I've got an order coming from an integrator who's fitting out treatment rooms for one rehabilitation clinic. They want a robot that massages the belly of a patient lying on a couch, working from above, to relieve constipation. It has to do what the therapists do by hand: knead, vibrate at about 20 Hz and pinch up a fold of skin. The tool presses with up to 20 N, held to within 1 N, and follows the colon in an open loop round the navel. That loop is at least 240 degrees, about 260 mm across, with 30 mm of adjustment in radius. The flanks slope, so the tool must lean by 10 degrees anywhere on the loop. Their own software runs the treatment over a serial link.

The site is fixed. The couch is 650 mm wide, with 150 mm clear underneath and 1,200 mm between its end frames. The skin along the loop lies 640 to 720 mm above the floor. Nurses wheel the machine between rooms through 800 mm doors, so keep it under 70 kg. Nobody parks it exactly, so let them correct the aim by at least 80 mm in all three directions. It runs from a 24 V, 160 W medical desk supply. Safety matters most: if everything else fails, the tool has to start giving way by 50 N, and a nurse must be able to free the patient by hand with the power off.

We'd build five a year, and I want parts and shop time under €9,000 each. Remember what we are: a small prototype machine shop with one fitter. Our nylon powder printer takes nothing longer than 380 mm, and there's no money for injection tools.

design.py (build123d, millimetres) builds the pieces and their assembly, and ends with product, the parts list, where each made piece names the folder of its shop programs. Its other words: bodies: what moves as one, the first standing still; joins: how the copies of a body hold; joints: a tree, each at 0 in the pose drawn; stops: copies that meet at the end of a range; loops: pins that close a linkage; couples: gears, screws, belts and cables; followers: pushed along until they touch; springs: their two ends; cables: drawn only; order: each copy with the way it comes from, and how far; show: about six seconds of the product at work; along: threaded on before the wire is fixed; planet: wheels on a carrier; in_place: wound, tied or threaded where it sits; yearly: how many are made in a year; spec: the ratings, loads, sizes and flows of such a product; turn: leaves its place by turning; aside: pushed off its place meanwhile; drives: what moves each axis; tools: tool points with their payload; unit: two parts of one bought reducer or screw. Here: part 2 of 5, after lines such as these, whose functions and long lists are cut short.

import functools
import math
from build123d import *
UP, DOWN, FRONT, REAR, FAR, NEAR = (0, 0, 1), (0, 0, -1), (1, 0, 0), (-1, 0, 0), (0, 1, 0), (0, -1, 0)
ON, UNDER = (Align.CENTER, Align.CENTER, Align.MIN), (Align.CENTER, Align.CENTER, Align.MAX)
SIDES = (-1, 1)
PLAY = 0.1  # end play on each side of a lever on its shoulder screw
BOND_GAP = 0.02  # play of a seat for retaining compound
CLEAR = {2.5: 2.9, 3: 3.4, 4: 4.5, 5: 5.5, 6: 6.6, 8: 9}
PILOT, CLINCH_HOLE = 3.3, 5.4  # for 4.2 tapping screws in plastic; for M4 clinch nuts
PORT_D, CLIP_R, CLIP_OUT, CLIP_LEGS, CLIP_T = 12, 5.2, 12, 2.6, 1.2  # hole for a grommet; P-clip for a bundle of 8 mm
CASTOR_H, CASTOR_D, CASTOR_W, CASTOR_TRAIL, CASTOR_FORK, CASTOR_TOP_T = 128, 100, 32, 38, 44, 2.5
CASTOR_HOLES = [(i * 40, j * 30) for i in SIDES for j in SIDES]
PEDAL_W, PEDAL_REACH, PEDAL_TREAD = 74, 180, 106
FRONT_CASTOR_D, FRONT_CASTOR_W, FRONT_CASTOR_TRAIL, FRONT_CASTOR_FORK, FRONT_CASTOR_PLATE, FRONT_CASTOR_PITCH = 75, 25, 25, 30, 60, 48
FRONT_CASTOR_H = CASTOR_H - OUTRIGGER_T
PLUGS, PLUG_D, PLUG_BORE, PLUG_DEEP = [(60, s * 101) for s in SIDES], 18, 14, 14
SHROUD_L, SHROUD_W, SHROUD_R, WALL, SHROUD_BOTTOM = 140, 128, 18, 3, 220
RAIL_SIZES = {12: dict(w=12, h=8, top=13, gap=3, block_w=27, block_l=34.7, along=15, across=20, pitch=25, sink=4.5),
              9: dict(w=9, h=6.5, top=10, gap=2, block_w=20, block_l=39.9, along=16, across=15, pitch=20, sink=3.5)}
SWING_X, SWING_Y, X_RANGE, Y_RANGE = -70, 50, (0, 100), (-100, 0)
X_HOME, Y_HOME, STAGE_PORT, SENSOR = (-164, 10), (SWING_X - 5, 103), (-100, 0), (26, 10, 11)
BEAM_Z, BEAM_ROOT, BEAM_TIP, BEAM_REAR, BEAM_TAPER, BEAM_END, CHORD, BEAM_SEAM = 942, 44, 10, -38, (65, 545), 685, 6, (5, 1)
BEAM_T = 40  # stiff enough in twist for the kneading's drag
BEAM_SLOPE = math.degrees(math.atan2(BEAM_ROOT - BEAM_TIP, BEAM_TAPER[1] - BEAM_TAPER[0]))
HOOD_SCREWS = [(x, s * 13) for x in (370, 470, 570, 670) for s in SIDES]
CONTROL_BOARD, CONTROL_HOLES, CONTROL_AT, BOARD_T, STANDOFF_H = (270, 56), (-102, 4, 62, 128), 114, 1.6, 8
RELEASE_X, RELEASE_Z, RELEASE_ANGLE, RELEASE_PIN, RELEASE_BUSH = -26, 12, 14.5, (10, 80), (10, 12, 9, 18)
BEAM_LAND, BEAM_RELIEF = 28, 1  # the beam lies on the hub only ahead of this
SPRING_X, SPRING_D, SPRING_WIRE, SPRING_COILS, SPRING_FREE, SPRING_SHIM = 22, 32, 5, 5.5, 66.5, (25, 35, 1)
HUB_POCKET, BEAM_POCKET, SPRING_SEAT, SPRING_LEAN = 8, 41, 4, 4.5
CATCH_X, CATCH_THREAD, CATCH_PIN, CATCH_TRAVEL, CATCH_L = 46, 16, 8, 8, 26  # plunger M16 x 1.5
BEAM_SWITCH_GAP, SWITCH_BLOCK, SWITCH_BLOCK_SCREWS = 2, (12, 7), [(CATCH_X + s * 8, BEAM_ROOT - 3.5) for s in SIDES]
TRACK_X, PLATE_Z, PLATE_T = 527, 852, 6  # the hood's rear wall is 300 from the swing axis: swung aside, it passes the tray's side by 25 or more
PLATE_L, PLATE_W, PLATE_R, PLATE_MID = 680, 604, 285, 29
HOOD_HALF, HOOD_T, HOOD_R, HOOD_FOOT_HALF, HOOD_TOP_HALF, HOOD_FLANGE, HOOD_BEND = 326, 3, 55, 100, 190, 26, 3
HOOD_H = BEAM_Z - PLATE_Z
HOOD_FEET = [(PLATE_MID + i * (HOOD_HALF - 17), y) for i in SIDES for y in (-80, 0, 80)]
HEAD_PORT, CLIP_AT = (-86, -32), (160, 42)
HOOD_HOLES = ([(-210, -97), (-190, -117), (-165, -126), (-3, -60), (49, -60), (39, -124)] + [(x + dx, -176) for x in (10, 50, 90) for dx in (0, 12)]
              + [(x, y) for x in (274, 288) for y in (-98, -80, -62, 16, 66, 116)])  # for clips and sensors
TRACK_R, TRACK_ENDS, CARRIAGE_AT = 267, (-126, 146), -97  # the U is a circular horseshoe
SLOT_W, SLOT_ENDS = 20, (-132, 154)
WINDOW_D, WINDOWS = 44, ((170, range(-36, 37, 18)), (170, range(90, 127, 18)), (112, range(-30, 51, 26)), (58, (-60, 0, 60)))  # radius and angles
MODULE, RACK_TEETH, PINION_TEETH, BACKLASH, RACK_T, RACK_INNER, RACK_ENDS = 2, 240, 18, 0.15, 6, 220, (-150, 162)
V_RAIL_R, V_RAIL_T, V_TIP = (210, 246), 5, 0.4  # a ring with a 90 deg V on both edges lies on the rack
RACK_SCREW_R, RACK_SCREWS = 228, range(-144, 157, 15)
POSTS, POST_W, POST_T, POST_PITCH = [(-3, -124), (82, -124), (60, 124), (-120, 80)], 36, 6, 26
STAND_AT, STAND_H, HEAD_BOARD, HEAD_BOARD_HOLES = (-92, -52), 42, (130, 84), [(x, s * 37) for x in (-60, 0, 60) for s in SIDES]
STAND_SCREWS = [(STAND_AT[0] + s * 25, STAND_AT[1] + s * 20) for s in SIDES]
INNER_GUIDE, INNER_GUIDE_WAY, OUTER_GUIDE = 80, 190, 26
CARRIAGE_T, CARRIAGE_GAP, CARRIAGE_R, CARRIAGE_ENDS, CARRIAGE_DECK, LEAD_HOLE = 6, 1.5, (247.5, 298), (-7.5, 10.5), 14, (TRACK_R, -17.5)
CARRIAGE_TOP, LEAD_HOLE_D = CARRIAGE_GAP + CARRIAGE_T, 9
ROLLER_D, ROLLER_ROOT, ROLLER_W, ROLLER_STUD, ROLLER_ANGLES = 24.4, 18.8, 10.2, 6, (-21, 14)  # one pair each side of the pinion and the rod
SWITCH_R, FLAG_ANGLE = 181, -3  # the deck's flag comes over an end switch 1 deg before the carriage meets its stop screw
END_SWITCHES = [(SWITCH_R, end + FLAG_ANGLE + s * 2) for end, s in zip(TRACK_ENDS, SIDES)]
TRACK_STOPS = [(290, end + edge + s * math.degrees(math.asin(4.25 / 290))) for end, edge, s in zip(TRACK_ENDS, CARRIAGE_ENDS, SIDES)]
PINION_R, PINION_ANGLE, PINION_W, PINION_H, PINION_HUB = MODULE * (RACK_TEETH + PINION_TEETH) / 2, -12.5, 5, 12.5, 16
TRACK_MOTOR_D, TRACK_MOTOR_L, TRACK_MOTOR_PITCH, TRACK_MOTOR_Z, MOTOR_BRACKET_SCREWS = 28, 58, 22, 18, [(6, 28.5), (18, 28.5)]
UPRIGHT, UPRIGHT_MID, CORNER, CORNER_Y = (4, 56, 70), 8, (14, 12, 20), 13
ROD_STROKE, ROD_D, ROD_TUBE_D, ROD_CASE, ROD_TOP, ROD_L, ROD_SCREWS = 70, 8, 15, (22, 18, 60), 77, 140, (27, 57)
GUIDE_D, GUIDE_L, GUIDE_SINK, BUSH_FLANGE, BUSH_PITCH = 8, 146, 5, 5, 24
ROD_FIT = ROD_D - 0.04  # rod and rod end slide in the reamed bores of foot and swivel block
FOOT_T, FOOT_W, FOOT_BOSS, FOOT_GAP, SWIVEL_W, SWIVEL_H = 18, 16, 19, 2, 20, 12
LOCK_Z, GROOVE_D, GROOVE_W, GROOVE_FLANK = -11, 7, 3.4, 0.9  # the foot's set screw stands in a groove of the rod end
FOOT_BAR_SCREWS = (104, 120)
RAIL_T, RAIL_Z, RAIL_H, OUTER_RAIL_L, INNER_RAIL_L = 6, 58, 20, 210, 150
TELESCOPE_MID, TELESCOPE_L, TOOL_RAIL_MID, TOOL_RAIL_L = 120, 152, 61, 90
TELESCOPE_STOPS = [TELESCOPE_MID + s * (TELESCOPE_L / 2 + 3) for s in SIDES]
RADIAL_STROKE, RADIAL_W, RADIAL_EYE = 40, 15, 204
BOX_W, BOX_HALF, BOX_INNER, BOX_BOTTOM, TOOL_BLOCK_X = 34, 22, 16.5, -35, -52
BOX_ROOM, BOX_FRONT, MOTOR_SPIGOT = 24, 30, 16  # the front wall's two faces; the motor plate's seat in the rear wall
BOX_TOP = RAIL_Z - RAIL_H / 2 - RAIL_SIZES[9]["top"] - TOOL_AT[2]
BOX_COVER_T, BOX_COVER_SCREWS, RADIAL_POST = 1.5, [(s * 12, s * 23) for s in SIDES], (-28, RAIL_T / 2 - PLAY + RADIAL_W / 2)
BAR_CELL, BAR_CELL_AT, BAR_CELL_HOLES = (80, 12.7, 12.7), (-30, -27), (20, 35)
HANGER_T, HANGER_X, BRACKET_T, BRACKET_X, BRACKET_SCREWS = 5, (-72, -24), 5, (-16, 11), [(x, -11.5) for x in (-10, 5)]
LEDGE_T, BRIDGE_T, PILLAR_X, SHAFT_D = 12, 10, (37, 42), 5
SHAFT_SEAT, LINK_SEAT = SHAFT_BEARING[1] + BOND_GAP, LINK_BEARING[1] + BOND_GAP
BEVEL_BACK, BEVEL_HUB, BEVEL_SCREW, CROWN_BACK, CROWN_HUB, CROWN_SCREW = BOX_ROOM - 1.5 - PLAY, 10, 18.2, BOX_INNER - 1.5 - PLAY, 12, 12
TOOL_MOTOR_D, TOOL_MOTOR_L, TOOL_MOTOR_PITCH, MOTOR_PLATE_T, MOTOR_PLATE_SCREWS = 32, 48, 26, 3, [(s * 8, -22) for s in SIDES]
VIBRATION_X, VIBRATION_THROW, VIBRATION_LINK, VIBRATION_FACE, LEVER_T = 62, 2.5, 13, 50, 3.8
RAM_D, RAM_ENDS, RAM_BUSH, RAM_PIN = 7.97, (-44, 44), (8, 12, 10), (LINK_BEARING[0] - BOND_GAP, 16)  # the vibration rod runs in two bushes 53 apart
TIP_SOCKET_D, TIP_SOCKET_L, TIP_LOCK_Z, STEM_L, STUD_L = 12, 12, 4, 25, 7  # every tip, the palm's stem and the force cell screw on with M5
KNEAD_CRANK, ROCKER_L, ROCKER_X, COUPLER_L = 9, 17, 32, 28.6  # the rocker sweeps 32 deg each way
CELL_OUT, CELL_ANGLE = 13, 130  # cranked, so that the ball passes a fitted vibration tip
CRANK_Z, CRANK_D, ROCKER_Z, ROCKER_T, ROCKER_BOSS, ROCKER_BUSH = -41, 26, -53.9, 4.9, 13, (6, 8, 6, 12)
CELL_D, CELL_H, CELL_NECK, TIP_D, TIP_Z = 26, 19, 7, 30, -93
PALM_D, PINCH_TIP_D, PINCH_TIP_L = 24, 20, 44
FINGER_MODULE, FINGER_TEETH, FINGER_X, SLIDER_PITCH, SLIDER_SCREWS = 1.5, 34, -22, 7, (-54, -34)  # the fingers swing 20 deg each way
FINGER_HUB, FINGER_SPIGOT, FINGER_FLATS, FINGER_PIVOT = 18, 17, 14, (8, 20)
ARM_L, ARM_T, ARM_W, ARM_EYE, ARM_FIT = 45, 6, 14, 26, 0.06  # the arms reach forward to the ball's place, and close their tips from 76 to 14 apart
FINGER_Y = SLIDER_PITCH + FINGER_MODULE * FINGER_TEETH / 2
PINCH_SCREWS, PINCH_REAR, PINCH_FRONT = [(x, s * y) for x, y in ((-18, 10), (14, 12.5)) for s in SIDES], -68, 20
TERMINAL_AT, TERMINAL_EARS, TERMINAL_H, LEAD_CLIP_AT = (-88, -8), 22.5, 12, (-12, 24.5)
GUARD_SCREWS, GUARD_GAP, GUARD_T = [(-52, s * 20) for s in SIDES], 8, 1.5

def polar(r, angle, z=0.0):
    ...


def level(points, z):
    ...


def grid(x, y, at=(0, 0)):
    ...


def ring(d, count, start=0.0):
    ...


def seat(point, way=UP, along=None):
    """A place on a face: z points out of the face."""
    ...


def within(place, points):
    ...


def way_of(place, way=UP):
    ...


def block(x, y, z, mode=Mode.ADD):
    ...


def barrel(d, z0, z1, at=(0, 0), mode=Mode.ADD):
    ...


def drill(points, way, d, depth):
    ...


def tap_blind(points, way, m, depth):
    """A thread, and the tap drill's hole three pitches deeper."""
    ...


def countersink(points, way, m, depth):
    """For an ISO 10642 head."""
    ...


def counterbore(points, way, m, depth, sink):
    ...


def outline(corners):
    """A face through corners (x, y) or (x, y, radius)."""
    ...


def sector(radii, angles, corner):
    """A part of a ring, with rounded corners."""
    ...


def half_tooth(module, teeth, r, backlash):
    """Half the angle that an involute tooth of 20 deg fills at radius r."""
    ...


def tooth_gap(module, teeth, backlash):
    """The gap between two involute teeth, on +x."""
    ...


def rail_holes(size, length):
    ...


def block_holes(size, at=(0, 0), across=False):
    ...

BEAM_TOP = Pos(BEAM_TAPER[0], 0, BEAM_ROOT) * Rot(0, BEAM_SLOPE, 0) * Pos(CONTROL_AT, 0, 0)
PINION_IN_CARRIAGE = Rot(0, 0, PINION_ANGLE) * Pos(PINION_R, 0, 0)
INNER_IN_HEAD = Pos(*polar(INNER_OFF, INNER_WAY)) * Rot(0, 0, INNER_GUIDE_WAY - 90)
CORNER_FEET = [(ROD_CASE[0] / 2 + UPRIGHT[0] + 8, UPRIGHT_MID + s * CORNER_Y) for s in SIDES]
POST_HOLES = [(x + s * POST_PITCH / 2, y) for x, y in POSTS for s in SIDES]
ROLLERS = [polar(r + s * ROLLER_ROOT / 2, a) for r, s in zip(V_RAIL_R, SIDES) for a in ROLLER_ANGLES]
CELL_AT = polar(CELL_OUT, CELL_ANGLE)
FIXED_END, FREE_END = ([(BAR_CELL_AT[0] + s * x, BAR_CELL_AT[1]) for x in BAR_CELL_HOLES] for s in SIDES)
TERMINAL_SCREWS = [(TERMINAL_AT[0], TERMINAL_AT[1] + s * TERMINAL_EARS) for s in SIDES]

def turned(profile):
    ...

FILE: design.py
@functools.cache
def make_switch_block():
    """The switch's seat is z = 0, and the beam's side lies toward -y."""
    thick, high = SWITCH_BLOCK
    face = SENSOR[1] / 2
    with BuildPart() as holder:
        block((-SENSOR[0] / 2, SENSOR[0] / 2), (face - thick, face), (-high, 0))
        drill([(0, 0, 0)], UP, 3, high)
        drill([(x - CATCH_X, face, -high / 2) for x, _ in SWITCH_BLOCK_SCREWS], FAR, CLEAR[3], thick)
    return holder.part


def beam_top(x):
    return BEAM_ROOT - (x - BEAM_TAPER[0]) * math.tan(math.radians(BEAM_SLOPE))


@functools.cache
def make_beam():
    """Its milled underside lies on the hub's front and is bolted flat on the hood; fully raised, it stands on its slanted heel."""
    lean = math.radians(RELEASE_ANGLE)
    heel_x = RELEASE_X - RELEASE_Z * math.tan(lean / 2)
    heel = [(BEAM_REAR, (heel_x - BEAM_REAR) * math.tan(lean)), (heel_x - BEAM_RELIEF / math.tan(lean), BEAM_RELIEF), (BEAM_LAND, 0)]
    chord = lambda x: beam_top(x) - CHORD
    (wide, deep), root = BEAM_SEAM, BEAM_TAPER[0]
    with BuildPart() as beam:
        with BuildSketch(Plane.XZ):
            add(outline([*heel, (BEAM_END, 0), (BEAM_END, BEAM_TIP, 4), (BEAM_TAPER[1], BEAM_TIP), (root, BEAM_ROOT), (BEAM_REAR, BEAM_ROOT)]))
            add(outline([(72, 15, 3), (210, chord(210) - 4.4, 2.1), (210, chord(210), 2.1), (72, chord(72), 3)]), mode=Mode.SUBTRACT)
            add(outline([(104, CHORD, 2.1), (438, CHORD, 2.1), (438, chord(438), 2.1), (286, chord(286), 20), (104, CHORD + 4.4, 2.1)]), mode=Mode.SUBTRACT)
        extrude(amount=BEAM_T / 2, both=True)
        for s in SIDES:  # the seam at the root
            block((root - wide, root), (s * (BEAM_T / 2 - deep), s * BEAM_T), (0, BEAM_ROOT), Mode.SUBTRACT)
        drill([(RELEASE_X, BEAM_T / 2, RELEASE_Z)], FAR, RELEASE_BUSH[1], BEAM_T)
        drill([(SPRING_X, 0, 0)], DOWN, SPRING_D + 1, BEAM_POCKET)
        with BuildSketch():  # room for the spring to lean as the beam rises
            SlotCenterPoint((SPRING_X - SPRING_LEAN / 2, 0), (SPRING_X, 0), SPRING_D + 1)
        extrude(amount=BEAM_POCKET - SPRING_SEAT, mode=Mode.SUBTRACT)
        drill(level(HOOD_SCREWS[:2], 0), DOWN, 5, CHORD)
        drill(level(HOOD_SCREWS[2:], 0), DOWN, 5, BEAM_ROOT)
        tap_blind([(BEAM_REAR, 0, BEAM_ROOT / 2)], REAR, 4, 9)  # for the cable clip
        tap_blind([(x, -BEAM_T / 2, z) for x, z in SWITCH_BLOCK_SCREWS], NEAR, 3, 6)
        tap_blind(within(BEAM_TOP, [(x, 0, 0.5) for x in CONTROL_HOLES]), way_of(BEAM_TOP), 3, CHORD + 2)
    return beam.part


# ---------------------------------------------------------------- head

def hood_half_width(angle):
    """Along the arch, from the top (0 deg) to the upright wall (90 deg), the sheet narrows evenly."""
    return HOOD_TOP_HALF + (HOOD_FOOT_HALF - HOOD_TOP_HALF) * angle / 90


@functools.cache
def make_hood():
    knee_x, knee_z = HOOD_HALF - HOOD_R, HOOD_H - HOOD_R
    with BuildPart() as hood:
        with BuildSketch(Plane.XZ):
            add(outline([(0, HOOD_H - HOOD_T), (HOOD_HALF - HOOD_T, HOOD_H - HOOD_T, HOOD_R - HOOD_T), (HOOD_HALF - HOOD_T, HOOD_T, HOOD_BEND), (HOOD_HALF - HOOD_FLANGE, HOOD_T),
                         (HOOD_HALF - HOOD_FLANGE, 0), (HOOD_HALF, 0, HOOD_BEND + HOOD_T), (HOOD_HALF, HOOD_H, HOOD_R), (0, HOOD_H)]))
        extrude(amount=HOOD_TOP_HALF, both=True)
        for s in SIDES:
            sections = [Pos(knee_x, 0, knee_z) * Rot(0, a, 0) * Pos(0, s * (hood_half_width(a) + 60), HOOD_R) * Face.make_rect(120, 20, Plane.YZ) for a in range(-9, 91, 9)]
            loft(sections, mode=Mode.SUBTRACT)
            block((knee_x, HOOD_HALF + 5), (s * HOOD_FOOT_HALF, s * 300), (-1, knee_z), Mode.SUBTRACT)
        mirror(about=Plane.YZ)
        drill([(x + SWING_X - TRACK_X - PLATE_MID, y, HOOD_H) for x, y in HOOD_SCREWS], UP, CLEAR[5], HOOD_T)
        drill([(x - PLATE_MID, y, HOOD_H) for x, y in [*POST_HOLES, *HOOD_HOLES, CLIP_AT]], UP, CLEAR[4], HOOD_T)
        drill([(HEAD_PORT[0] - PLATE_MID, HEAD_PORT[1], HOOD_H)], UP, 12, HOOD_T)
        drill([(x - PLATE_MID, y, 0) for x, y in HOOD_FEET], DOWN, CLINCH_HOLE, HOOD_T)
    return hood.part


@functools.cache
def make_track_plate():
    with BuildPart() as plate:
        with BuildSketch():
            with Locations((PLATE_MID, 0)):
                RectangleRounded(PLATE_L, PLATE_W, PLATE_R)
            SlotArc(Edge.make_circle(TRACK_R, start_angle=SLOT_ENDS[0], end_angle=SLOT_ENDS[1]), SLOT_W, mode=Mode.SUBTRACT)
            with Locations(*[polar(r, a) for r, angles in WINDOWS for a in angles]):  # too small for the carriage's leads to drop through
                Circle(WINDOW_D / 2, mode=Mode.SUBTRACT)
            with Locations(*[polar(325, s * 26) for s in SIDES]):
                Circle(16, mode=Mode.SUBTRACT)
        extrude(amount=PLATE_T, dir=DOWN)
        drill(level(HOOD_FEET + POST_HOLES, 0), UP, CLEAR[4], PLATE_T)
        drill(level(STAND_SCREWS, 0), UP, CLEAR[3], PLATE_T)
        drill([polar(RACK_SCREW_R, a) for a in RACK_SCREWS], UP, 4, PLATE_T)
        drill([polar(*p) for p in END_SWITCHES], UP, 3, PLATE_T)
        drill([polar(*p) for p in TRACK_STOPS], UP, 5, PLATE_T)
        drill(within(INNER_IN_HEAD, CORNER_FEET + [(0, INNER_GUIDE + s * BUSH_PITCH / 2) for s in SIDES]), UP, 3, PLATE_T)
        drill(within(INNER_IN_HEAD, [(0, 0), (0, INNER_GUIDE)]), UP, ROD_TUBE_D + 0.6, PLATE_T)
    return plate.part


@functools.cache
def make_rack():
    step, root, tip = 360 / RACK_TEETH, MODULE * (RACK_TEETH / 2 - 1.25), MODULE * (RACK_TEETH / 2 + 1)
    flanks = [(r, s * half_tooth(MODULE, RACK_TEETH, r, BACKLASH)) for r, s in ((root, -1), (tip, -1), (tip, 1), (root, 1))]
    teeth = [(r, k * step + a) for k in range(round(RACK_ENDS[0] / step), round(RACK_ENDS[1] / step) + 1) for r, a in flanks]
    edge = [(RACK_INNER, RACK_ENDS[0]), (tip, RACK_ENDS[0]), *teeth[2:-2], (tip, RACK_ENDS[1]), (RACK_INNER, RACK_ENDS[1])]
    with BuildPart() as rack:
        with BuildSketch():
            with BuildLine():
                Polyline(*[polar(r, a) for r, a in edge])
                CenterArc((0, 0), RACK_INNER, RACK_ENDS[0], RACK_ENDS[1] - RACK_ENDS[0])
            make_face()
        extrude(amount=RACK_T, dir=UP)
        drill([polar(RACK_SCREW_R, a, RACK_T) for a in RACK_SCREWS], UP, CLEAR[4], RACK_T)
    return rack.part


@functools.cache
def make_v_rail():
    half = V_RAIL_T / 2
    edge = lambda r, s: [(r - s * half, half - s * half), (r - s * V_TIP, half - s * V_TIP), (r - s * V_TIP, half + s * V_TIP), (r - s * half, half + s * half)]
    section = outline([p for r, s in zip(V_RAIL_R, SIDES) for p in edge(r, s)])
    with BuildPart() as rail:
        revolve(Rot(0, 0, RACK_ENDS[0]) * Plane.XZ.location * section, Axis.Z, RACK_ENDS[1] - RACK_ENDS[0])
        countersink([polar(RACK_SCREW_R, a, V_RAIL_T) for a in RACK_SCREWS], UP, 4, V_RAIL_T)
    return rail.part


@functools.cache
def make_post():
    high = HOOD_H - HOOD_T
    with BuildPart() as post:
        with BuildSketch():
            Rectangle(POST_W, high, align=(Align.CENTER, Align.MIN))
            with Locations((0, high / 2)):
                RectangleRounded(POST_W - 16, high - 30, 5, mode=Mode.SUBTRACT)
        extrude(amount=POST_T / 2, both=True)
        for y, way in ((0, NEAR), (high, FAR)):
            tap_blind([(s * POST_PITCH / 2, y, 0) for s in SIDES], way, 4, 9)
    return post.part


@functools.cache
def make_board_stand():
    length, width = HEAD_BOARD
    with BuildPart() as stand:
        with BuildSketch():
            RectangleRounded(length + 10, width, 4)
        extrude(amount=6)
        block((-length / 2 - 4, 31 - length / 2), (width / 2 - 22, width / 2), (0, STAND_H))
        block((11 - length / 2, 0), (0, width), (STAND_H - 4, STAND_H), Mode.SUBTRACT)
        for post in HEAD_BOARD_HOLES:
            barrel(8, 0, STAND_H, post)
        drill(level(HEAD_BOARD_HOLES, STAND_H), UP, 2.3, 11)
        for x, y in STAND_SCREWS:  # screwed from below, so that it comes out sideways with its board
            barrel(8, 0, 13, (x - STAND_AT[0], y - STAND_AT[1]))
            barrel(2.3, 0, 13, (x - STAND_AT[0], y - STAND_AT[1]), Mode.SUBTRACT)
    return stand.part


@functools.cache
def make_head_board():
    with BuildPart() as board:
        Box(*HEAD_BOARD, BOARD_T, align=ON)
        drill(level(HEAD_BOARD_HOLES, BOARD_T), UP, 3.2, BOARD_T)
    return board.part


@functools.cache
def make_control_board():
    with BuildPart() as board:
        Box(*CONTROL_BOARD, BOARD_T, align=ON)
        drill([(x, 0, BOARD_T) for x in CONTROL_HOLES], UP, 3.2, BOARD_T)
    return board.part

# ---------------------------------------------------------------- carriage and rods

@functools.cache
def make_carriage_plate():
    """A deck over the V rail carries the rollers; a wall steps down to a shelf for rod and motor, which floats over the plate's outer ring."""
    wall, flag = TRACK_R - ROD_CASE[0] / 2 - 0.5, [polar(r, FLAG_ANGLE + a)[:2] for r, a in ((200, 5), (SWITCH_R - 6, 3), (SWITCH_R - 6, -3), (200, -5))]
    shelf = sector(CARRIAGE_R, CARRIAGE_ENDS, 3)
    deck = outline([(175, -78, 8), (244, -104, 9), (252, -83, 9), (228, -75, 6), (241, -16, 6), (wall, -16, 3), (wall, 73, 8), (183, 56, 8),
                    *[(*p, r) for p, r in zip(flag, (6, 2, 2, 6))]])
    with BuildPart() as plate:
        extrude(Pos(0, 0, CARRIAGE_GAP) * shelf, CARRIAGE_T, UP)
        with BuildSketch(Plane.XY.offset(CARRIAGE_TOP)):
            add(shelf)
            add(deck, mode=Mode.INTERSECT)
        extrude(amount=CARRIAGE_DECK - CARRIAGE_TOP, dir=UP)
        extrude(Pos(0, 0, CARRIAGE_DECK) * deck, CARRIAGE_T, UP)
        drill(level(ROLLERS, CARRIAGE_DECK + CARRIAGE_T), UP, ROLLER_STUD, CARRIAGE_T)
        drill([(TRACK_R, y, CARRIAGE_TOP) for y in (0, OUTER_GUIDE)], UP, ROD_TUBE_D + 0.2, CARRIAGE_T)
        drill([(*LEAD_HOLE, CARRIAGE_TOP)], UP, LEAD_HOLE_D, CARRIAGE_T)  # leads the tool's cables through the middle of the slot
        threads = [(TRACK_R + x, y) for x, y in CORNER_FEET] + [(TRACK_R, OUTER_GUIDE + s * BUSH_PITCH / 2) for s in SIDES]
        drill(level(threads + within(PINION_IN_CARRIAGE, MOTOR_BRACKET_SCREWS), CARRIAGE_TOP), UP, 3, CARRIAGE_T)
    return plate.part


@functools.cache
def make_track_motor_bracket():
    high = TRACK_MOTOR_Z - CARRIAGE_TOP
    with BuildPart() as bracket:
        extrude(outline([(-13, -16, 6), (23, -16, 12), (23, 33, 2), (1, 33, 2), (-13, 16, 6)]), high, UP)
        block((-20, 25), (-20, 24), (0, high - 4), Mode.SUBTRACT)
        barrel(10.1, 0, high, mode=Mode.SUBTRACT)
        countersink([(0, s * TRACK_MOTOR_PITCH / 2, high - 4) for s in SIDES], DOWN, 3, 4)
        drill(level(MOTOR_BRACKET_SCREWS, high), UP, CLEAR[3], high)
    return bracket.part


PINION_PROFILE = [(3, 0), (MODULE * (PINION_TEETH / 2 + 1), 0), (MODULE * (PINION_TEETH / 2 + 1), PINION_W), (PINION_HUB / 2, PINION_W),
                  (PINION_HUB / 2, PINION_H - 0.4), (PINION_HUB / 2 - 0.4, PINION_H), (3, PINION_H)]


@functools.cache
def make_pinion():
    with BuildPart() as pinion:
        turned(PINION_PROFILE)
        with BuildSketch():
            add([Rot(0, 0, (k + 0.5) * 360 / PINION_TEETH) * tooth_gap(MODULE, PINION_TEETH, BACKLASH) for k in range(PINION_TEETH)])
        extrude(amount=PINION_W, dir=UP, mode=Mode.SUBTRACT)
        drill([(PINION_HUB / 2, 0, (PINION_W + PINION_H) / 2)], FRONT, 3, PINION_HUB / 2)
    return pinion.part


@functools.cache
def make_upright():
    thick, width, high = UPRIGHT
    with BuildPart() as upright:
        with BuildSketch():
            add(outline([(-width / 2, 0), (width / 2, 0), (width / 2, high, 3), (-width / 2, high, 3)]))
            with Locations((-22, high / 2), (22, high / 2)):
                SlotOverall(high - 12, 5, rotation=90, mode=Mode.SUBTRACT)
            with Locations((2, high / 2 + 2)):
                SlotOverall(high - 18, 9, rotation=90, mode=Mode.SUBTRACT)
            with Locations((-12, high), (12, high)):
                SlotOverall(16, 2, rotation=90, mode=Mode.SUBTRACT)
        extrude(amount=thick)
        countersink([(-UPRIGHT_MID, z - low, thick) for z in ROD_SCREWS for low in (0, CARRIAGE_TOP)], UP, 3, thick)
        drill([(s * CORNER_Y, CORNER[2] - 7, thick) for s in SIDES], UP, 3, thick)
    return upright.part


def rod_foot(end, guide):
    """It ties the rod end to its guide shaft."""
    with BuildSketch() as plan:
        SlotCenterPoint((0, end / 2), (0, end), FOOT_W)
        Circle(FOOT_BOSS / 2)
        fillet(plan.vertices().filter_by_position(Axis.Y, 1, FOOT_BOSS / 2), 6)
    extrude(plan.sketch, FOOT_T, DOWN)
    barrel(ROD_D, -FOOT_T, 0, mode=Mode.SUBTRACT)
    barrel(GUIDE_D + 0.05, -3, 0, (0, guide), Mode.SUBTRACT)
    counterbore([(0, guide, -FOOT_T)], DOWN, 4, FOOT_T, GUIDE_SINK)
    drill([(FOOT_BOSS / 2, 0, LOCK_Z)], FRONT, 4, FOOT_BOSS / 2)


@functools.cache
def make_outer_foot():
    with BuildPart() as foot:
        rod_foot(OUTER_GUIDE, OUTER_GUIDE)
    return foot.part


@functools.cache
def make_inner_foot():
    with BuildPart() as foot:
        rod_foot(FOOT_BAR_SCREWS[1] + 4, INNER_GUIDE)
        tap_blind([(-FOOT_W / 2, y, -FOOT_T / 2) for y in FOOT_BAR_SCREWS], REAR, 4, 9.5)
    return foot.part


ROD_END_L, ROD_END_HEX, ROD_END_HEAD = FOOT_T + SWIVEL_H, 10, 4
ROD_END_GROOVE = [(ROD_FIT / 2, LOCK_Z + GROOVE_W / 2 + GROOVE_FLANK), (GROOVE_D / 2, LOCK_Z + GROOVE_W / 2), (GROOVE_D / 2, LOCK_Z - GROOVE_W / 2), (ROD_FIT / 2, LOCK_Z - GROOVE_W / 2 - GROOVE_FLANK)]
ROD_END_PROFILE = [(0, 0), (ROD_FIT / 2 - 0.3, 0), (ROD_FIT / 2, -0.3), *ROD_END_GROOVE,
                   (ROD_FIT / 2, -ROD_END_L), (5.7, -ROD_END_L), (5.7, 0.3 - ROD_END_L - ROD_END_HEAD), (5.4, -ROD_END_L - ROD_END_HEAD), (0, -ROD_END_L - ROD_END_HEAD)]


@functools.cache
def make_rod_end():
    """The push rod's extension: the swivel block turns on it, and its groove takes the foot's set screw."""
    with BuildPart() as end:
        turned(ROD_END_PROFILE)
        with BuildSketch(Plane.XY.offset(-ROD_END_L)):
            Circle(ROD_END_HEX)
            RegularPolygon(ROD_END_HEX / 2, 6, major_radius=False, mode=Mode.SUBTRACT)
        extrude(amount=-ROD_END_HEAD, mode=Mode.SUBTRACT)
        tap_blind([(0, 0, 0)], UP, 5, 6.8)
    return end.part


GUIDE_PROFILE = [(0, 0), (GUIDE_D / 2 - 0.4, 0), (GUIDE_D / 2, 0.4), (GUIDE_D / 2, GUIDE_L - 0.4), (GUIDE_D / 2 - 0.4, GUIDE_L), (0, GUIDE_L)]


@functools.cache
def make_guide_shaft():
    with BuildPart() as shaft:
        turned(GUIDE_PROFILE)
        tap_blind([(0, 0, 0)], DOWN, 4, 9)
    return shaft.part


@functools.cache
def make_swivel_block():
    with BuildPart() as swivel:
        with BuildSketch():
            RectangleRounded(FOOT_W, SWIVEL_W, 3)
        extrude(amount=SWIVEL_H / 2 - PLAY, both=True)
        barrel(ROD_D, -SWIVEL_H, SWIVEL_H, mode=Mode.SUBTRACT)
        drill([(0, SWIVEL_W / 2, 0)], FAR, 4, SWIVEL_W / 2)
    return swivel.part


# ---------------------------------------------------------------- telescopic rail

RAIL_LOW, RAIL_HIGH, RAIL_THICK = RAIL_Z - RAIL_H / 2, RAIL_Z + RAIL_H / 2, RAIL_T - 2 * PLAY


@functools.cache
def make_outer_rail():
    with BuildPart() as rail:
        with BuildSketch():
            add(outline([(-8, -8, 7.5), (15, -8, 7.5), (15, RAIL_LOW - 12, 8), (13, RAIL_LOW - 4), (13, RAIL_LOW, 1.8), (OUTER_RAIL_L, RAIL_LOW, 3),
                         (OUTER_RAIL_L, RAIL_HIGH, 3), (8, RAIL_HIGH, 6), (-8, 30, 20)]))
        extrude(amount=RAIL_THICK, dir=UP)
        barrel(5, 0, RAIL_THICK, mode=Mode.SUBTRACT)
        threads = [(TELESCOPE_MID + x, RAIL_Z) for x in rail_holes(9, TELESCOPE_L)] + [(x, RAIL_Z + 6) for x in TELESCOPE_STOPS] + [(RADIAL_EYE, RAIL_Z)]
        drill(level(threads, RAIL_THICK), UP, 3, RAIL_THICK)
        tap_blind([(TOOL_RAIL_MID + x, RAIL_LOW, RAIL_THICK / 2) for x in rail_holes(9, TOOL_RAIL_L)], NEAR, 3, 6)
    return rail.part


INNER_PAD, INNER_SINK = SWIVEL_W + 2 * PLAY - RAIL_SIZES[9]["top"], 3


@functools.cache
def make_inner_rail():
    end, low, high = -INNER_RAIL_L - 15, RAIL_LOW - 1.4, RAIL_HIGH + 1.4
    with BuildPart() as rail:
        extrude(outline([(5.5, -4.5, 5), (5.5, 7, 5), (-31, -6.5, 6), (-58, high, 8), (end, high, 2), (end, low, 2), (-66, low, 6), (-39, -21, 10)]), RAIL_THICK, UP)
        block((end + 2, end + 28), (low, high), (-INNER_PAD, 0))
        barrel(5, 0, RAIL_THICK, mode=Mode.SUBTRACT)
        counterbore(level(block_holes(9, (-INNER_RAIL_L, RAIL_Z)), RAIL_THICK), UP, 3, RAIL_THICK + INNER_PAD, INNER_SINK)
    return rail.part


# ---------------------------------------------------------------- tool module

@functools.cache
def make_hanger():  # joins the tool block and the radial rod to the load cell's fixed end, and touches nothing else
    (rear, front), side, neck = HANGER_X, BAR_CELL_AT[1] - 8, FIXED_END[0][0] + 7
    with BuildPart() as hanger:
        extrude(outline([(rear, side, 3), (neck, side, 3), (neck, -12, 3), (front, -4, 3), (front, 15, 3), (rear, 15, 3)]), HANGER_T, UP)
        drill(level(block_holes(9, (TOOL_BLOCK_X, 0)), HANGER_T), UP, CLEAR[3], HANGER_T)
        countersink(level(FIXED_END, HANGER_T), UP, 5, HANGER_T)
        drill([(*RADIAL_POST, HANGER_T)], UP, 3, HANGER_T)
    return hanger.part


@functools.cache
def make_box_bracket():  # joins the load cell's free end to the bevel box
    (rear, front), side, half = BRACKET_X, BAR_CELL_AT[1], BAR_CELL[1] / 2
    with BuildPart() as bracket:
        extrude(Pos(0, 0, BRACKET_T) * outline([(rear, side - half, 2), (front, side - half, 2), (front, -6, 2), (rear, -6, 2)]), BRACKET_T + HANGER_T, DOWN)
        block(BRACKET_X, (side + half, 0), (-HANGER_T, 0), Mode.SUBTRACT)
        countersink(level(FREE_END + BRACKET_SCREWS, BRACKET_T), UP, 4, BRACKET_T + HANGER_T)
    return bracket.part


@functools.cache
def make_bevel_box():
    """Ahead of the gears' room, a ledge and a bridge carry the vibration rod's bushes."""
    ledge, bridge, end = BOX_BOTTOM + LEDGE_T, BOX_TOP - BRIDGE_T, VIBRATION_X + 9
    with BuildPart() as box:
        with BuildSketch(Plane.XZ):
            add(outline([(-BOX_HALF, BOX_BOTTOM), (end, BOX_BOTTOM), (end, ledge), (PILLAR_X[1], ledge, 3.1), (PILLAR_X[1], bridge, 3.1), (end, bridge), (end, BOX_TOP), (-BOX_HALF, BOX_TOP)]))
            add(outline([(BOX_FRONT, ledge, 3.1), (PILLAR_X[0], ledge, 3.1), (PILLAR_X[0], bridge, 3.1), (BOX_FRONT, bridge, 3.1)]), mode=Mode.SUBTRACT)
            with Locations(((BOX_ROOM - BOX_INNER) / 2, 0)):
                RectangleRounded(BOX_ROOM + BOX_INNER, 2 * BOX_INNER, 4, mode=Mode.SUBTRACT)
        extrude(amount=BOX_W / 2, both=True)
        drill([(PILLAR_X[1], 0, 0)], FRONT, SHAFT_SEAT, PILLAR_X[1])
        drill([(0, 0, BOX_BOTTOM)], DOWN, SHAFT_SEAT, -BOX_BOTTOM)
        drill([(-BOX_HALF, 0, 0)], REAR, MOTOR_SPIGOT, BOX_HALF - BOX_INNER)
        drill([(VIBRATION_X, 0, BOX_TOP)], UP, RAM_BUSH[1], BOX_TOP - BOX_BOTTOM)
        tap_blind([(ROCKER_X, 0, BOX_BOTTOM)], DOWN, 5, 7)
        tap_blind(level(BRACKET_SCREWS, BOX_TOP), UP, 4, 8.1)
        tap_blind(level(PINCH_SCREWS, BOX_BOTTOM), DOWN, 3, 7)
        tap_blind([(-BOX_HALF, y, z) for y, z in MOTOR_PLATE_SCREWS], REAR, 3, 5.9)
        for s in SIDES:
            tap_blind([(x, s * BOX_W / 2, -s * z) for x, z in BOX_COVER_SCREWS], (0, s, 0), 3, 6)
    return box.part


@functools.cache
def make_box_cover():
    with BuildPart() as cover:
        with BuildSketch():
            with Locations(((BOX_FRONT - BOX_HALF) / 2, 0)):
                RectangleRounded(BOX_FRONT + BOX_HALF - 1, 55, 3)
        extrude(amount=BOX_COVER_T)
        block((-BOX_HALF, BOX_FRONT), (-0.2, 0.2), (BOX_COVER_T - 0.3, BOX_COVER_T), Mode.SUBTRACT)  # seam
        drill(level(BOX_COVER_SCREWS, BOX_COVER_T), UP, CLEAR[3], BOX_COVER_T)
    return cover.part


@functools.cache
def make_tool_motor_plate():
    """Its bore takes the motor's pilot and its spigot the box's bore, so that the gears' axes meet."""
    with BuildPart() as plate:
        half = TOOL_MOTOR_D / 2
        extrude(outline([(-half + 2, -27, 4), (half - 2, -27, 4), (half, half + 1.5, 8), (-half, half + 1.5, 8)]), MOTOR_PLATE_T, UP)
        barrel(MOTOR_SPIGOT - 0.02, 0, MOTOR_PLATE_T + 2)
        chamfer(plate.edges().group_by(Axis.Z)[-1], 0.3)
        barrel(12, 0, MOTOR_PLATE_T + 2, mode=Mode.SUBTRACT)
        countersink([(0, s * TOOL_MOTOR_PITCH / 2, MOTOR_PLATE_T) for s in SIDES], UP, 3, MOTOR_PLATE_T)
        drill(level(MOTOR_PLATE_SCREWS, MOTOR_PLATE_T), UP, CLEAR[3], MOTOR_PLATE_T)
    return plate.part


def crank_profile(end, face, back, d):
    """A crank disc on a shaft that ends in its bevel gear; its shoulder, at back, touches only the bearing's inner ring. z is the distance from the gears' apex."""
    r, shoulder = SHAFT_D / 2 - 0.01, SHAFT_D / 2 + 1.25
    return [(0, end), (r - 0.3, end), (r, end + 0.3), (r, back), (shoulder, back), (shoulder, back + 0.5), (d / 2, back + 0.5), (d / 2, face - 0.3), (d / 2 - 0.3, face), (0, face)]


KNEAD_PROFILE, VIBRATION_PROFILE = crank_profile(6, -CRANK_Z, 1 - BOX_BOTTOM, CRANK_D), crank_profile(13, VIBRATION_FACE, PILLAR_X[1] + 1, 14)


def crank(profile, gear_back):
    turned(profile)
    block((SHAFT_D / 2 - 0.5, SHAFT_D), (-3, 3), (0, gear_back), Mode.SUBTRACT)  # flat for the gear's set screw


@functools.cache
def make_kneading_crank():
    with BuildPart() as shaft:
        crank(KNEAD_PROFILE, CROWN_BACK)
        drill([(KNEAD_CRANK, 0, -CRANK_Z)], UP, 3, 5)
    return shaft.part


@functools.cache
def make_vibration_crank():
    with BuildPart() as shaft:
        crank(VIBRATION_PROFILE, BEVEL_BACK)
        with BuildSketch(Plane.XY.offset(VIBRATION_FACE)):  # leaves a boss for the inner ring of the link's bearing
            Circle(8)
            with Locations((0, VIBRATION_THROW)):
                Circle(2.8, mode=Mode.SUBTRACT)
        extrude(amount=-0.5, mode=Mode.SUBTRACT)
        tap_blind([(0, VIBRATION_THROW, VIBRATION_FACE)], UP, 3, 5)
    return shaft.part


def link(length, bore):
    with BuildPart() as bar:
        with BuildSketch():
            SlotCenterPoint((length / 2, 0), (0, 0), bore + 4)
        extrude(amount=LEVER_T)
        drill([(0, 0, LEVER_T), (length, 0, LEVER_T)], UP, bore, LEVER_T)
    return bar.part


@functools.cache
def make_vibration_link():
    return link(VIBRATION_LINK, LINK_SEAT)


@functools.cache
def make_coupler():
    return link(COUPLER_L, 4)


RAM_NECK = RAM_ENDS[0] + TIP_SOCKET_L
VIBRATION_ROD_PROFILE = [(0, RAM_ENDS[1]), (RAM_D / 2 - 0.4, RAM_ENDS[1]), (RAM_D / 2, RAM_ENDS[1] - 0.4), (RAM_D / 2, RAM_NECK), (TIP_SOCKET_D / 2, RAM_NECK),
                         (TIP_SOCKET_D / 2, RAM_ENDS[0] + 0.5), (TIP_SOCKET_D / 2 - 0.5, RAM_ENDS[0]), (0, RAM_ENDS[0])]


@functools.cache
def make_vibration_rod():
    """The link's pin is its origin. Its head is the socket for the palm's stem, which a screw from the side locks."""
    with BuildPart() as rod:
        turned(VIBRATION_ROD_PROFILE)
        drill([(RAM_D / 2, 0, 0)], FRONT, RAM_PIN[0] + BOND_GAP, RAM_D)
        tap_blind([(0, 0, RAM_ENDS[0])], DOWN, 5, STUD_L + 1.2)
        drill([(0, TIP_SOCKET_D / 2, RAM_ENDS[0] + TIP_LOCK_Z)], FAR, 3, TIP_SOCKET_D / 2)
    return rod.part


ROCKER_H = BOX_BOTTOM - ROCKER_Z - 1 - PLAY


@functools.cache
def make_rocker():
    """It turns in two flanged bushes; the upper flange takes the pressing force."""
    with BuildPart() as rocker:
        with BuildSketch() as arms:
            for end in ((ROCKER_L, 0), CELL_AT[:2]):
                SlotCenterPoint((end[0] / 2, end[1] / 2), end, ROCKER_BOSS)
            fillet(arms.vertices().sort_by_distance(polar(ROCKER_BOSS, CELL_ANGLE / 2))[0], 6)
        extrude(amount=ROCKER_T)
        barrel(ROCKER_BOSS, ROCKER_T, ROCKER_H)
        for at, d in (((0, 0), ROCKER_BUSH[1]), ((ROCKER_L, 0), 3), (CELL_AT, 5)):
            barrel(d, 0, ROCKER_H, at, Mode.SUBTRACT)
    return rocker.part


def pinch_plan(*nose):
    side = FINGER_Y + FINGER_HUB / 2 + 4.5
    half = [(PINCH_REAR, 26, 4), (FINGER_X - 26, 26, 8), (FINGER_X - 10, side, 12), (FINGER_X + 10, side, 12), (2, 22, 4), *nose]
    return outline([(x, -y, r) for x, y, r in half] + half[::-1])


@functools.cache
def make_pinch_plate():
    """It surrounds the crank's disc, and the terminal block hangs under its tail."""
    thick = BOX_BOTTOM - CRANK_Z
    with BuildPart() as plate:
        with BuildSketch():
            add(pinch_plan((PINCH_FRONT, BOX_W / 2, 3)))
            with Locations((TERMINAL_AT[0] + 9, TERMINAL_AT[1])):
                RectangleRounded(32, 2 * TERMINAL_EARS + 8, 3)
            Circle(CRANK_D / 2 + 1, mode=Mode.SUBTRACT)
        extrude(amount=thick, dir=UP)
        countersink(level(PINCH_SCREWS, 0), DOWN, 3, thick)
        for points, m in (([(x, 0) for x in SLIDER_SCREWS] + TERMINAL_SCREWS + GUARD_SCREWS, 3), ([LEAD_CLIP_AT], 4), ([(FINGER_X, s * FINGER_Y) for s in SIDES], 6)):
            drill(level(points, thick), UP, m, thick)
    return plate.part


@functools.cache
def make_pinch_guard():  # covers the whole sweep of the fingers' teeth, and lets only their round hubs out; the gap above it is too low for a fingertip
    with BuildPart() as guard:
        with BuildSketch():
            add(pinch_plan())
            Circle(KNEAD_CRANK + 6, mode=Mode.SUBTRACT)
            with Locations(*[(FINGER_X, s * FINGER_Y) for s in SIDES]):
                Circle(FINGER_HUB / 2 + 0.75, mode=Mode.SUBTRACT)
        extrude(amount=GUARD_T, dir=UP)
        drill(level(GUARD_SCREWS, GUARD_T), UP, CLEAR[3], GUARD_T)
    return guard.part


@functools.cache
def make_pinch_slider():
    tip, root, pitch, lean = SLIDER_PITCH + FINGER_MODULE, SLIDER_PITCH - 1.25 * FINGER_MODULE, math.pi * FINGER_MODULE, math.tan(math.radians(20))
    half_gap = lambda y: pitch / 4 + BACKLASH / 2 + (y - SLIDER_PITCH) * lean
    with BuildPart() as slider:
        with BuildSketch():
            add(outline([(-69, -tip, 2), (-6, -tip, 3), (-6, -16, 2), (6, -16, 2), (6, 16, 2), (-6, 16, 2), (-6, tip, 3), (-69, tip, 2)]))
            SlotCenterToCenter(2 * KNEAD_CRANK + 1, 4.05, rotation=90, mode=Mode.SUBTRACT)  # the crank pin's yoke
            with Locations((sum(SLIDER_SCREWS) / 2, 0)):
                SlotCenterToCenter(SLIDER_SCREWS[1] - SLIDER_SCREWS[0] + 2 * KNEAD_CRANK + 0.6, 4.05, mode=Mode.SUBTRACT)
            for s in SIDES:
                for x in (FINGER_X + k * pitch for k in range(-2, 3)):
                    add(outline([(x + i * half_gap(y), s * y) for i, y in ((-1, root), (1, root), (1, tip), (-1, tip))]), mode=Mode.SUBTRACT)
        extrude(amount=LEVER_T, dir=UP)
    return slider.part


def spigot_plan(play=0):
    """The end of a finger's hub, with its two flats."""
    with BuildSketch(mode=Mode.PRIVATE) as spigot:
        Circle((FINGER_SPIGOT + play) / 2)
        Rectangle(2 * FINGER_HUB, FINGER_FLATS + play, mode=Mode.INTERSECT)
        fillet([v for v in spigot.vertices() if abs(v.Y) > 1], 3.2)
    return spigot.face()


FINGER_H = FINGER_PIVOT[1] - 2 * PLAY


@functools.cache
def make_finger():  # a toothed sector on a hub, whose flatted end takes a pinching arm
    step, r = 360 / FINGER_TEETH, FINGER_MODULE * FINGER_TEETH / 2
    with BuildPart() as finger:
        with BuildSketch() as plan:
            add(sector((6, r + FINGER_MODULE), (-90 - 2.5 * step, -90 + 2.5 * step), 0.2))
            add([Rot(0, 0, -90 + (k + 0.5) * step) * tooth_gap(FINGER_MODULE, FINGER_TEETH, BACKLASH) for k in range(-3, 3)], mode=Mode.SUBTRACT)
            Circle(FINGER_HUB / 2 + 0.5)
            fillet([v for v in plan.vertices() if -FINGER_HUB / 2 - 1 < v.Y < -1], 3)
        extrude(amount=LEVER_T, dir=UP)
        barrel(FINGER_HUB, 0, FINGER_H - ARM_T)
        extrude(Pos(0, 0, FINGER_H - ARM_T) * spigot_plan(), ARM_T, UP)
        barrel(FINGER_PIVOT[0], 0, FINGER_H, mode=Mode.SUBTRACT)
    return finger.part


@functools.cache
def make_pinch_arm():
    with BuildPart() as arm:
        with BuildSketch() as plan:
            SlotCenterPoint((ARM_L / 2, 0), (ARM_L, 0), ARM_W)
            Circle(ARM_EYE / 2)
            fillet(plan.vertices().filter_by_position(Axis.X, 1, ARM_EYE / 2), 10)
            add(spigot_plan(ARM_FIT), mode=Mode.SUBTRACT)
        extrude(amount=ARM_T, dir=UP)
        countersink([(ARM_L, 0, 0)], DOWN, 5, ARM_T)
        drill([(0, -ARM_EYE / 2, ARM_T / 2)], NEAR, 4, ARM_EYE / 2)
    return arm.part


CORE_TOP = ROCKER_Z - CELL_NECK - CELL_H - TIP_Z
CORE_PROFILE = [(0, -4), (6.5, -4), (7, -3.5), (7, 2), (4.5, 2), (4.5, CORE_TOP), (0, CORE_TOP)]


@functools.cache
def make_tip_core():
    with BuildPart() as core:
        turned(CORE_PROFILE)
        tap_blind([(0, 0, CORE_TOP)], UP, 5, 9)
    return core.part


def ball_form():
    with BuildPart() as form:
        Sphere(TIP_D / 2)
        split(bisect_by=Plane.XY.offset(CORE_TOP - 2), keep=Keep.BOTTOM)
    return form.part


def palm_form():
    """A flat palm with seven bumps."""
    face = 2 - TIP_D / 2
    with BuildPart() as form:
        turned([(0, face), (PALM_D / 2 - 1, face, 1.5), (PALM_D / 2, 0), (7, CORE_TOP - 2), (0, CORE_TOP - 2)])
        with Locations(*level([(0, 0), *ring(13, 6)], face + 0.5)):
            Sphere(2.5)
    return form.part


def fingertip_form():
    """Below its core it is a spring of solid silicone, 40 Shore A, about 1.2 N/mm: fully closed, it presses a fold of 20 with 4 N and one of 40 with 16 N."""
    with BuildPart() as form:
        turned([(0, -PINCH_TIP_L), (PINCH_TIP_D / 2 - 2, -PINCH_TIP_L, 7), (PINCH_TIP_D / 2, 0), (7, CORE_TOP - 2), (0, CORE_TOP - 2)])
    return form.part


def over_core(form):
    with BuildPart() as tip:
        add(form)
        revolve(Plane.XZ * outline(CORE_PROFILE), Axis.Z, mode=Mode.SUBTRACT)
    return tip.part


@functools.cache
def make_ball_tip():
    return over_core(ball_form())


@functools.cache
def make_vibration_tip():
    return over_core(palm_form())


@functools.cache
def make_pinch_tip():
    return over_core(fingertip_form())


# ---------------------------------------------------------------- bought: fasteners

HEADS = {2.5: (4.5, 2), 3: (5.5, 2.5), 4: (7, 3), 5: (8.5, 4), 6: (10, 5), 8: (13, 6)}  # ISO 4762: head and key


def socket(top, across, depth):
    with BuildSketch(Plane.XY.offset(top)) as key:
        RegularPolygon(across / 2, 6, major_radius=False)
    extrude(key.sketch, -depth, mode=Mode.SUBTRACT)


def shank(d, top, tip):
    return [(d / 2, top), (d / 2, tip + 0.12 * d), (0.38 * d, tip), (0, tip)]


@functools.cache
def make_cap_screw(m, length):
    r = HEADS[m][0] / 2
    with BuildPart() as screw:
        turned([(0, m), (0.9 * r, m), (r, 0.9 * m), (r, 0), *shank(m, 0, -length)])
        socket(m, HEADS[m][1], 0.55 * m)
    return screw.part


@functools.cache
def make_button_screw(m, length):
    r = 0.95 * m
    with BuildPart() as screw:
        turned([(0, 0.55 * m), (0.4 * r, 0.55 * m), (0.75 * r, 0.38 * m), (r, 0.08 * m), (r, 0), *shank(m, 0, -length)])
        socket(0.55 * m, 0.62 * m, 0.35 * m)
    return screw.part


@functools.cache
def make_flat_screw(m, length):
    with BuildPart() as screw:
        turned([(0, 0), (1.12 * m, 0), *shank(m, -0.62 * m, -length)])
        socket(0, 0.62 * m, 0.44 * m)
    return screw.part


@functools.cache
def make_tapping_screw(d, length):
    r, high = 0.95 * d, 0.83 * d
    with BuildPart() as screw:
        turned([(0, high), (0.65 * r, high), (r, 0.58 * high), (r, 0), (d / 2, 0), (d / 2, 0.8 * d - length), (0.1 * d, -length), (0, -length)])
        with Locations((0, 0, high)):
            for turn in (0, 90):
                Box(r, 0.2 * d, 0.45 * high, rotation=(0, 0, turn), align=UNDER, mode=Mode.SUBTRACT)
    return screw.part


@functools.cache
def make_set_screw(m, length):
    with BuildPart() as screw:
        turned([(0, 0), *shank(m, 0, -length)])
        socket(0, m / 2, 0.5 * m)
    return screw.part


SHOULDERS = {4: (3, 4, 7, 3), 5: (4, 5, 8, 3.5), 6: (5, 5.5, 10, 4.5), 8: (6, 6, 13, 5.5)}  # thread, its length, head diameter and height


@functools.cache
def make_shoulder_screw(d, length):
    """The shoulder's end seats on z = 0."""
    m, thread, head, high = SHOULDERS[d]
    with BuildPart() as screw:
        turned([(0, length + high), (head / 2 - 0.3, length + high), (head / 2, length + high - 0.3), (head / 2, length), (d / 2 - 0.02, length), (d / 2 - 0.02, 0), *shank(m, 0, -thread)])
        socket(length + high, d / 2, 2)
    return screw.part


def hexagon(across, high):
    with BuildSketch() as flats:
        RegularPolygon(across / 2, 6, major_radius=False)
    extrude(flats.sketch, high)
    r, bevel = across / 2, across / 16
    revolve(Plane.XZ * outline([(0, 0), (r, 0), (1.17 * r, bevel), (1.17 * r, high - bevel), (r, high), (0, high)]), Axis.Z, mode=Mode.INTERSECT)


@functools.cache
def make_nut(m):
    with BuildPart() as nut:
        hexagon(*{4: (7, 3.2), 6: (10, 5.2), 8: (13, 6.8), 16: (24, 14.8)}[m])
        barrel(m, 0, m, mode=Mode.SUBTRACT)
    return nut.part


@functools.cache
def make_hexagon_bolt(length):
    with BuildPart() as bolt:
        hexagon(13, 5.3)
        turned([(0, 0), *shank(8, 0, -length)])
    return bolt.part


@functools.cache
def make_clinch_nut():
    with BuildPart() as nut:
        turned([(2, 2), (3.95, 2), (3.95, 0), (CLINCH_HOLE / 2, 0), (CLINCH_HOLE / 2, -0.9), (2, -0.9)])
    return nut.part


@functools.cache
def make_grommet():
    r = PORT_D / 2
    with BuildPart() as grommet:
        turned([(4, 2), (r + 2, 2, 0.8), (r + 2, 0), (r, 0), (r, -WALL), (r + 0.8, -WALL), (r - 0.8, -WALL - 3), (4, -WALL - 3)])
    return grommet.part


@functools.cache
def make_lead_grommet():
    r = LEAD_HOLE_D / 2
    with BuildPart() as grommet:
        turned([(r - 1, 1, 0.4), (r + 1.2, 1, 0.4), (r + 1.2, 0), (r, 0), (r, -CARRIAGE_T), (r + 0.4, -CARRIAGE_T), (r - 0.2, -CARRIAGE_T - 1), (r - 1, -CARRIAGE_T - 1)])
    return grommet.part


@functools.cache
def make_cable_clip(r, out):
    """The bundle runs along y, out from the screw."""
    with BuildPart() as clip:
        with BuildSketch(Plane.XZ):
            Rectangle(out + 5, CLIP_LEGS, align=Align.MIN)
            with Locations((0, r)):
                Circle(r)
                Circle(r - CLIP_T, mode=Mode.SUBTRACT)
        extrude(amount=5, both=True)
        barrel(4.4, 0, CLIP_LEGS, (out, 0), Mode.SUBTRACT)
    return clip.part


@functools.cache
def make_cable_tie():
    """Round the upright's outer bar and the leads beside it."""
    with BuildPart() as tie:
        with BuildSketch():
            add(outline([(-3, -4.5, 1), (3, -4.5, 1), (7, 10, 4.5), (-7, 10, 4.5)]))
            add(outline([(-2, -3.5), (2, -3.5), (2, 0), (5.6, 9, 3.5), (-5.6, 9, 3.5), (-2, 0)]), mode=Mode.SUBTRACT)
        extrude(amount=1.25, both=True)
        block((-2, 2), (9.5, 13), (-2.2, 2.2))
    return tie.part


@functools.cache
def make_standoff(m, length):
    with BuildPart() as standoff:
        with BuildSketch():
            RegularPolygon(HEADS[m][0] / 2, 6, major_radius=False)
        extrude(amount=length)
        barrel(m, -5.5, 0)
        drill([(0, 0, length)], UP, m, 6.5)
    return standoff.part


@functools.cache
def make_dowel(d, length):
    with BuildPart() as dowel:
        Cylinder(d / 2, length, align=ON)
        chamfer(dowel.edges().filter_by(GeomType.CIRCLE), 0.5)
    return dowel.part

@functools.cache
def make_tip_stem():
    with BuildPart() as stem:
        hexagon(8, STEM_L)
        barrel(5, -STUD_L, STEM_L + STUD_L)
    return stem.part


@functools.cache
def make_ring(bore, d, length):
    """A shim, a spacer or a plain bush."""
    with BuildPart() as sleeve:
        barrel(d, 0, length)
        barrel(bore, 0, length, mode=Mode.SUBTRACT)
        if length > 2:
            chamfer(sleeve.edges().filter_by(GeomType.CIRCLE), 0.3)
    return sleeve.part


@functools.cache
def make_hole_plug():
    with BuildPart() as plug:
        r = PLUG_BORE / 2
        ribs = [p for z in (-1, -3.5) for p in ((r - 0.2, z), (r + 0.3, z - 0.3), (r - 0.2, z - 2))]
        turned([(0, 1.5), (PLUG_D / 2 - 1.5, 1.2), (PLUG_D / 2, 0), (r - 0.2, 0), *ribs, (r - 1.5, -5.5), (r - 1.5, 0), (0, 0)])
    return plug.part


@functools.cache
def make_corner_bracket():
    deep, wide, high = CORNER
    with BuildPart() as bracket:
        extrude(Plane.XZ * outline([(0, 0), (deep, 0), (deep, 2.5), (2.5, high), (0, high)]), wide / 2, both=True)
        block((2.5, deep), (2 - wide / 2, wide / 2 - 2), (2.5, high), Mode.SUBTRACT)
        drill([(8, 0, 2.5)], UP, CLEAR[3], 2.5)
        drill([(2.5, 0, high - 7)], FRONT, CLEAR[3], 2.5)
    return bracket.part


# ---------------------------------------------------------------- bought: castors and column

CROWN_Z, AXLE_Z, PEDAL_PIN = -19, CASTOR_D / 2 - CASTOR_H, (-72, -31)


@functools.cache
def make_castor_top():
    with BuildPart() as top:
        with BuildSketch():
            RectangleRounded(100, 85, 8)
        extrude(amount=-CASTOR_TOP_T)
        turned([(0, -CASTOR_TOP_T), (24, -CASTOR_TOP_T), (31, -11), (6, -11), (6, CROWN_Z - 2.7), (9, CROWN_Z - 2.7), (7, CROWN_Z - 5.5), (0, CROWN_Z - 5.5)])
        drill(level(CASTOR_HOLES, 0), UP, CLEAR[8], CASTOR_TOP_T)
    return top.part


@functools.cache
def make_castor_fork():
    with BuildPart() as fork:
        lug = [(PEDAL_PIN[0] - 8, PEDAL_PIN[1] + 5, 5), (PEDAL_PIN[0] - 8, PEDAL_PIN[1] - 8, 8)]
        side = outline([(33, CROWN_Z), (-45, CROWN_Z), *lug, (-CASTOR_TRAIL - 12, AXLE_Z - 14, 11), (-CASTOR_TRAIL + 12, AXLE_Z - 14, 11), (33, CROWN_Z - 14, 8)])
        extrude(Plane.XZ * side, CASTOR_FORK / 2 + 2.5, both=True)
        block((-100, 40), (-CASTOR_FORK / 2, CASTOR_FORK / 2), (-CASTOR_H, CROWN_Z - 2.5), Mode.SUBTRACT)
        block((-100, -34), (-CASTOR_FORK / 2, CASTOR_FORK / 2), (-CASTOR_H, 0), Mode.SUBTRACT)
        turned([(0, CROWN_Z), (33, CROWN_Z), (31, -11.1), (0, -11.1)])
        barrel(12.2, CROWN_Z - 3, 0, mode=Mode.SUBTRACT)
        with Locations(seat((-CASTOR_TRAIL, 0, AXLE_Z), FAR)):
            Cylinder(5, CASTOR_FORK + 22)
        for s in SIDES:
            with BuildSketch(Plane((-CASTOR_TRAIL, s * (CASTOR_FORK / 2 + 2.5), AXLE_Z), FRONT, (0, s, 0))):
                RegularPolygon(8, 6, major_radius=False)
            extrude(amount=6.5)
        with Locations(seat((PEDAL_PIN[0], 0, PEDAL_PIN[1]), FAR)):
            Cylinder(2.5, PEDAL_W + 2)
            Cylinder(4, PEDAL_W - 5.2)
    return fork.part


@functools.cache
def make_castor_wheel():
    r, w = CASTOR_D / 2, CASTOR_W / 2
    with BuildPart() as wheel:
        half = [(5.1, CASTOR_FORK / 2 - 0.2), (11, CASTOR_FORK / 2 - 0.2), (11, 7), (33, 7), (36, w), (r, w, 6)]
        turned([(p[0], -p[1], *p[2:]) for p in half] + half[::-1])
    return wheel.part


@functools.cache
def make_castor_pedal():
    (x, z), top, end = PEDAL_PIN, CROWN_Z - 2, -PEDAL_REACH
    with BuildPart() as pedal:
        extrude(Plane.XZ * outline([(x + 12, top), (x + 12, z - 18, 6), (x - 20, z - 32, 8), (x - 50, top - 12, 20), (end, top - 9), (end, top)]), PEDAL_W / 2, both=True)
        with BuildSketch():
            RectangleRounded(2 * PEDAL_REACH, PEDAL_W, 12)
        extrude(amount=-CASTOR_H, mode=Mode.INTERSECT)
        block((end + 12, 0), (2.5 - PEDAL_W / 2, PEDAL_W / 2 - 2.5), (-CASTOR_H, top - 2.5), Mode.SUBTRACT)
        block((x - 12, 0), (2.5 - PEDAL_W / 2, PEDAL_W / 2 - 2.5), (-CASTOR_H, 0), Mode.SUBTRACT)
        with Locations((-PEDAL_TREAD, 0, top)):  # tread with four ribs
            Box(28, PEDAL_W - 16, 2.4)
            with GridLocations(11, 26, 2, 2):
                Box(3, 18, 4.4)
        barrel(14, top, top + 1, (-PEDAL_TREAD - 23, 0))  # the spring's rivet
        with Locations(seat((x - 18, 0, z - 24), FAR)):  # the shoe that rubs on the tyre
            Cylinder(2.5, PEDAL_W - 1)
        drill([(x, PEDAL_W / 2, z)], FAR, 5.1, PEDAL_W)
    return pedal.part


FRONT_AXLE_Z = FRONT_CASTOR_D / 2 - FRONT_CASTOR_H


@functools.cache
def make_front_castor_top():
    with BuildPart() as top:
        with BuildSketch():
            RectangleRounded(FRONT_CASTOR_PLATE, FRONT_CASTOR_PLATE, 5)
        extrude(amount=-CASTOR_TOP_T)
        turned([(0, -CASTOR_TOP_T), (17, -CASTOR_TOP_T), (21, -11), (5, -11), (5, CROWN_Z - 2.7), (8, CROWN_Z - 2.7), (6, CROWN_Z - 5), (0, CROWN_Z - 5)])
        drill(level(grid(FRONT_CASTOR_PITCH, FRONT_CASTOR_PITCH), 0), UP, CLEAR[6], CASTOR_TOP_T)
    return top.part


@functools.cache
def make_front_castor_fork():
    half, trail = FRONT_CASTOR_FORK / 2, FRONT_CASTOR_TRAIL
    with BuildPart() as fork:
        side = outline([(22, CROWN_Z), (-30, CROWN_Z), (-trail - 9, FRONT_AXLE_Z - 10, 8), (-trail + 9, FRONT_AXLE_Z - 10, 8), (22, CROWN_Z - 10, 6)])
        extrude(Plane.XZ * side, half + 2.5, both=True)
        block((-60, 30), (-half, half), (-FRONT_CASTOR_H, CROWN_Z - 2.5), Mode.SUBTRACT)
        turned([(0, CROWN_Z), (22, CROWN_Z), (21, -11.1), (0, -11.1)])
        barrel(10.2, CROWN_Z - 3, 0, mode=Mode.SUBTRACT)
        with Locations(seat((-trail, 0, FRONT_AXLE_Z), FAR)):
            Cylinder(4, FRONT_CASTOR_FORK + 7)
    return fork.part


@functools.cache
def make_front_castor_wheel():
    r, w = FRONT_CASTOR_D / 2, FRONT_CASTOR_W / 2
    with BuildPart() as wheel:
        half = [(4.1, FRONT_CASTOR_FORK / 2 - 0.2), (9, FRONT_CASTOR_FORK / 2 - 0.2), (9, 6), (24, 6), (27, w), (r, w, 5)]
        turned([(p[0], -p[1], *p[2:]) for p in half] + half[::-1])
    return wheel.part
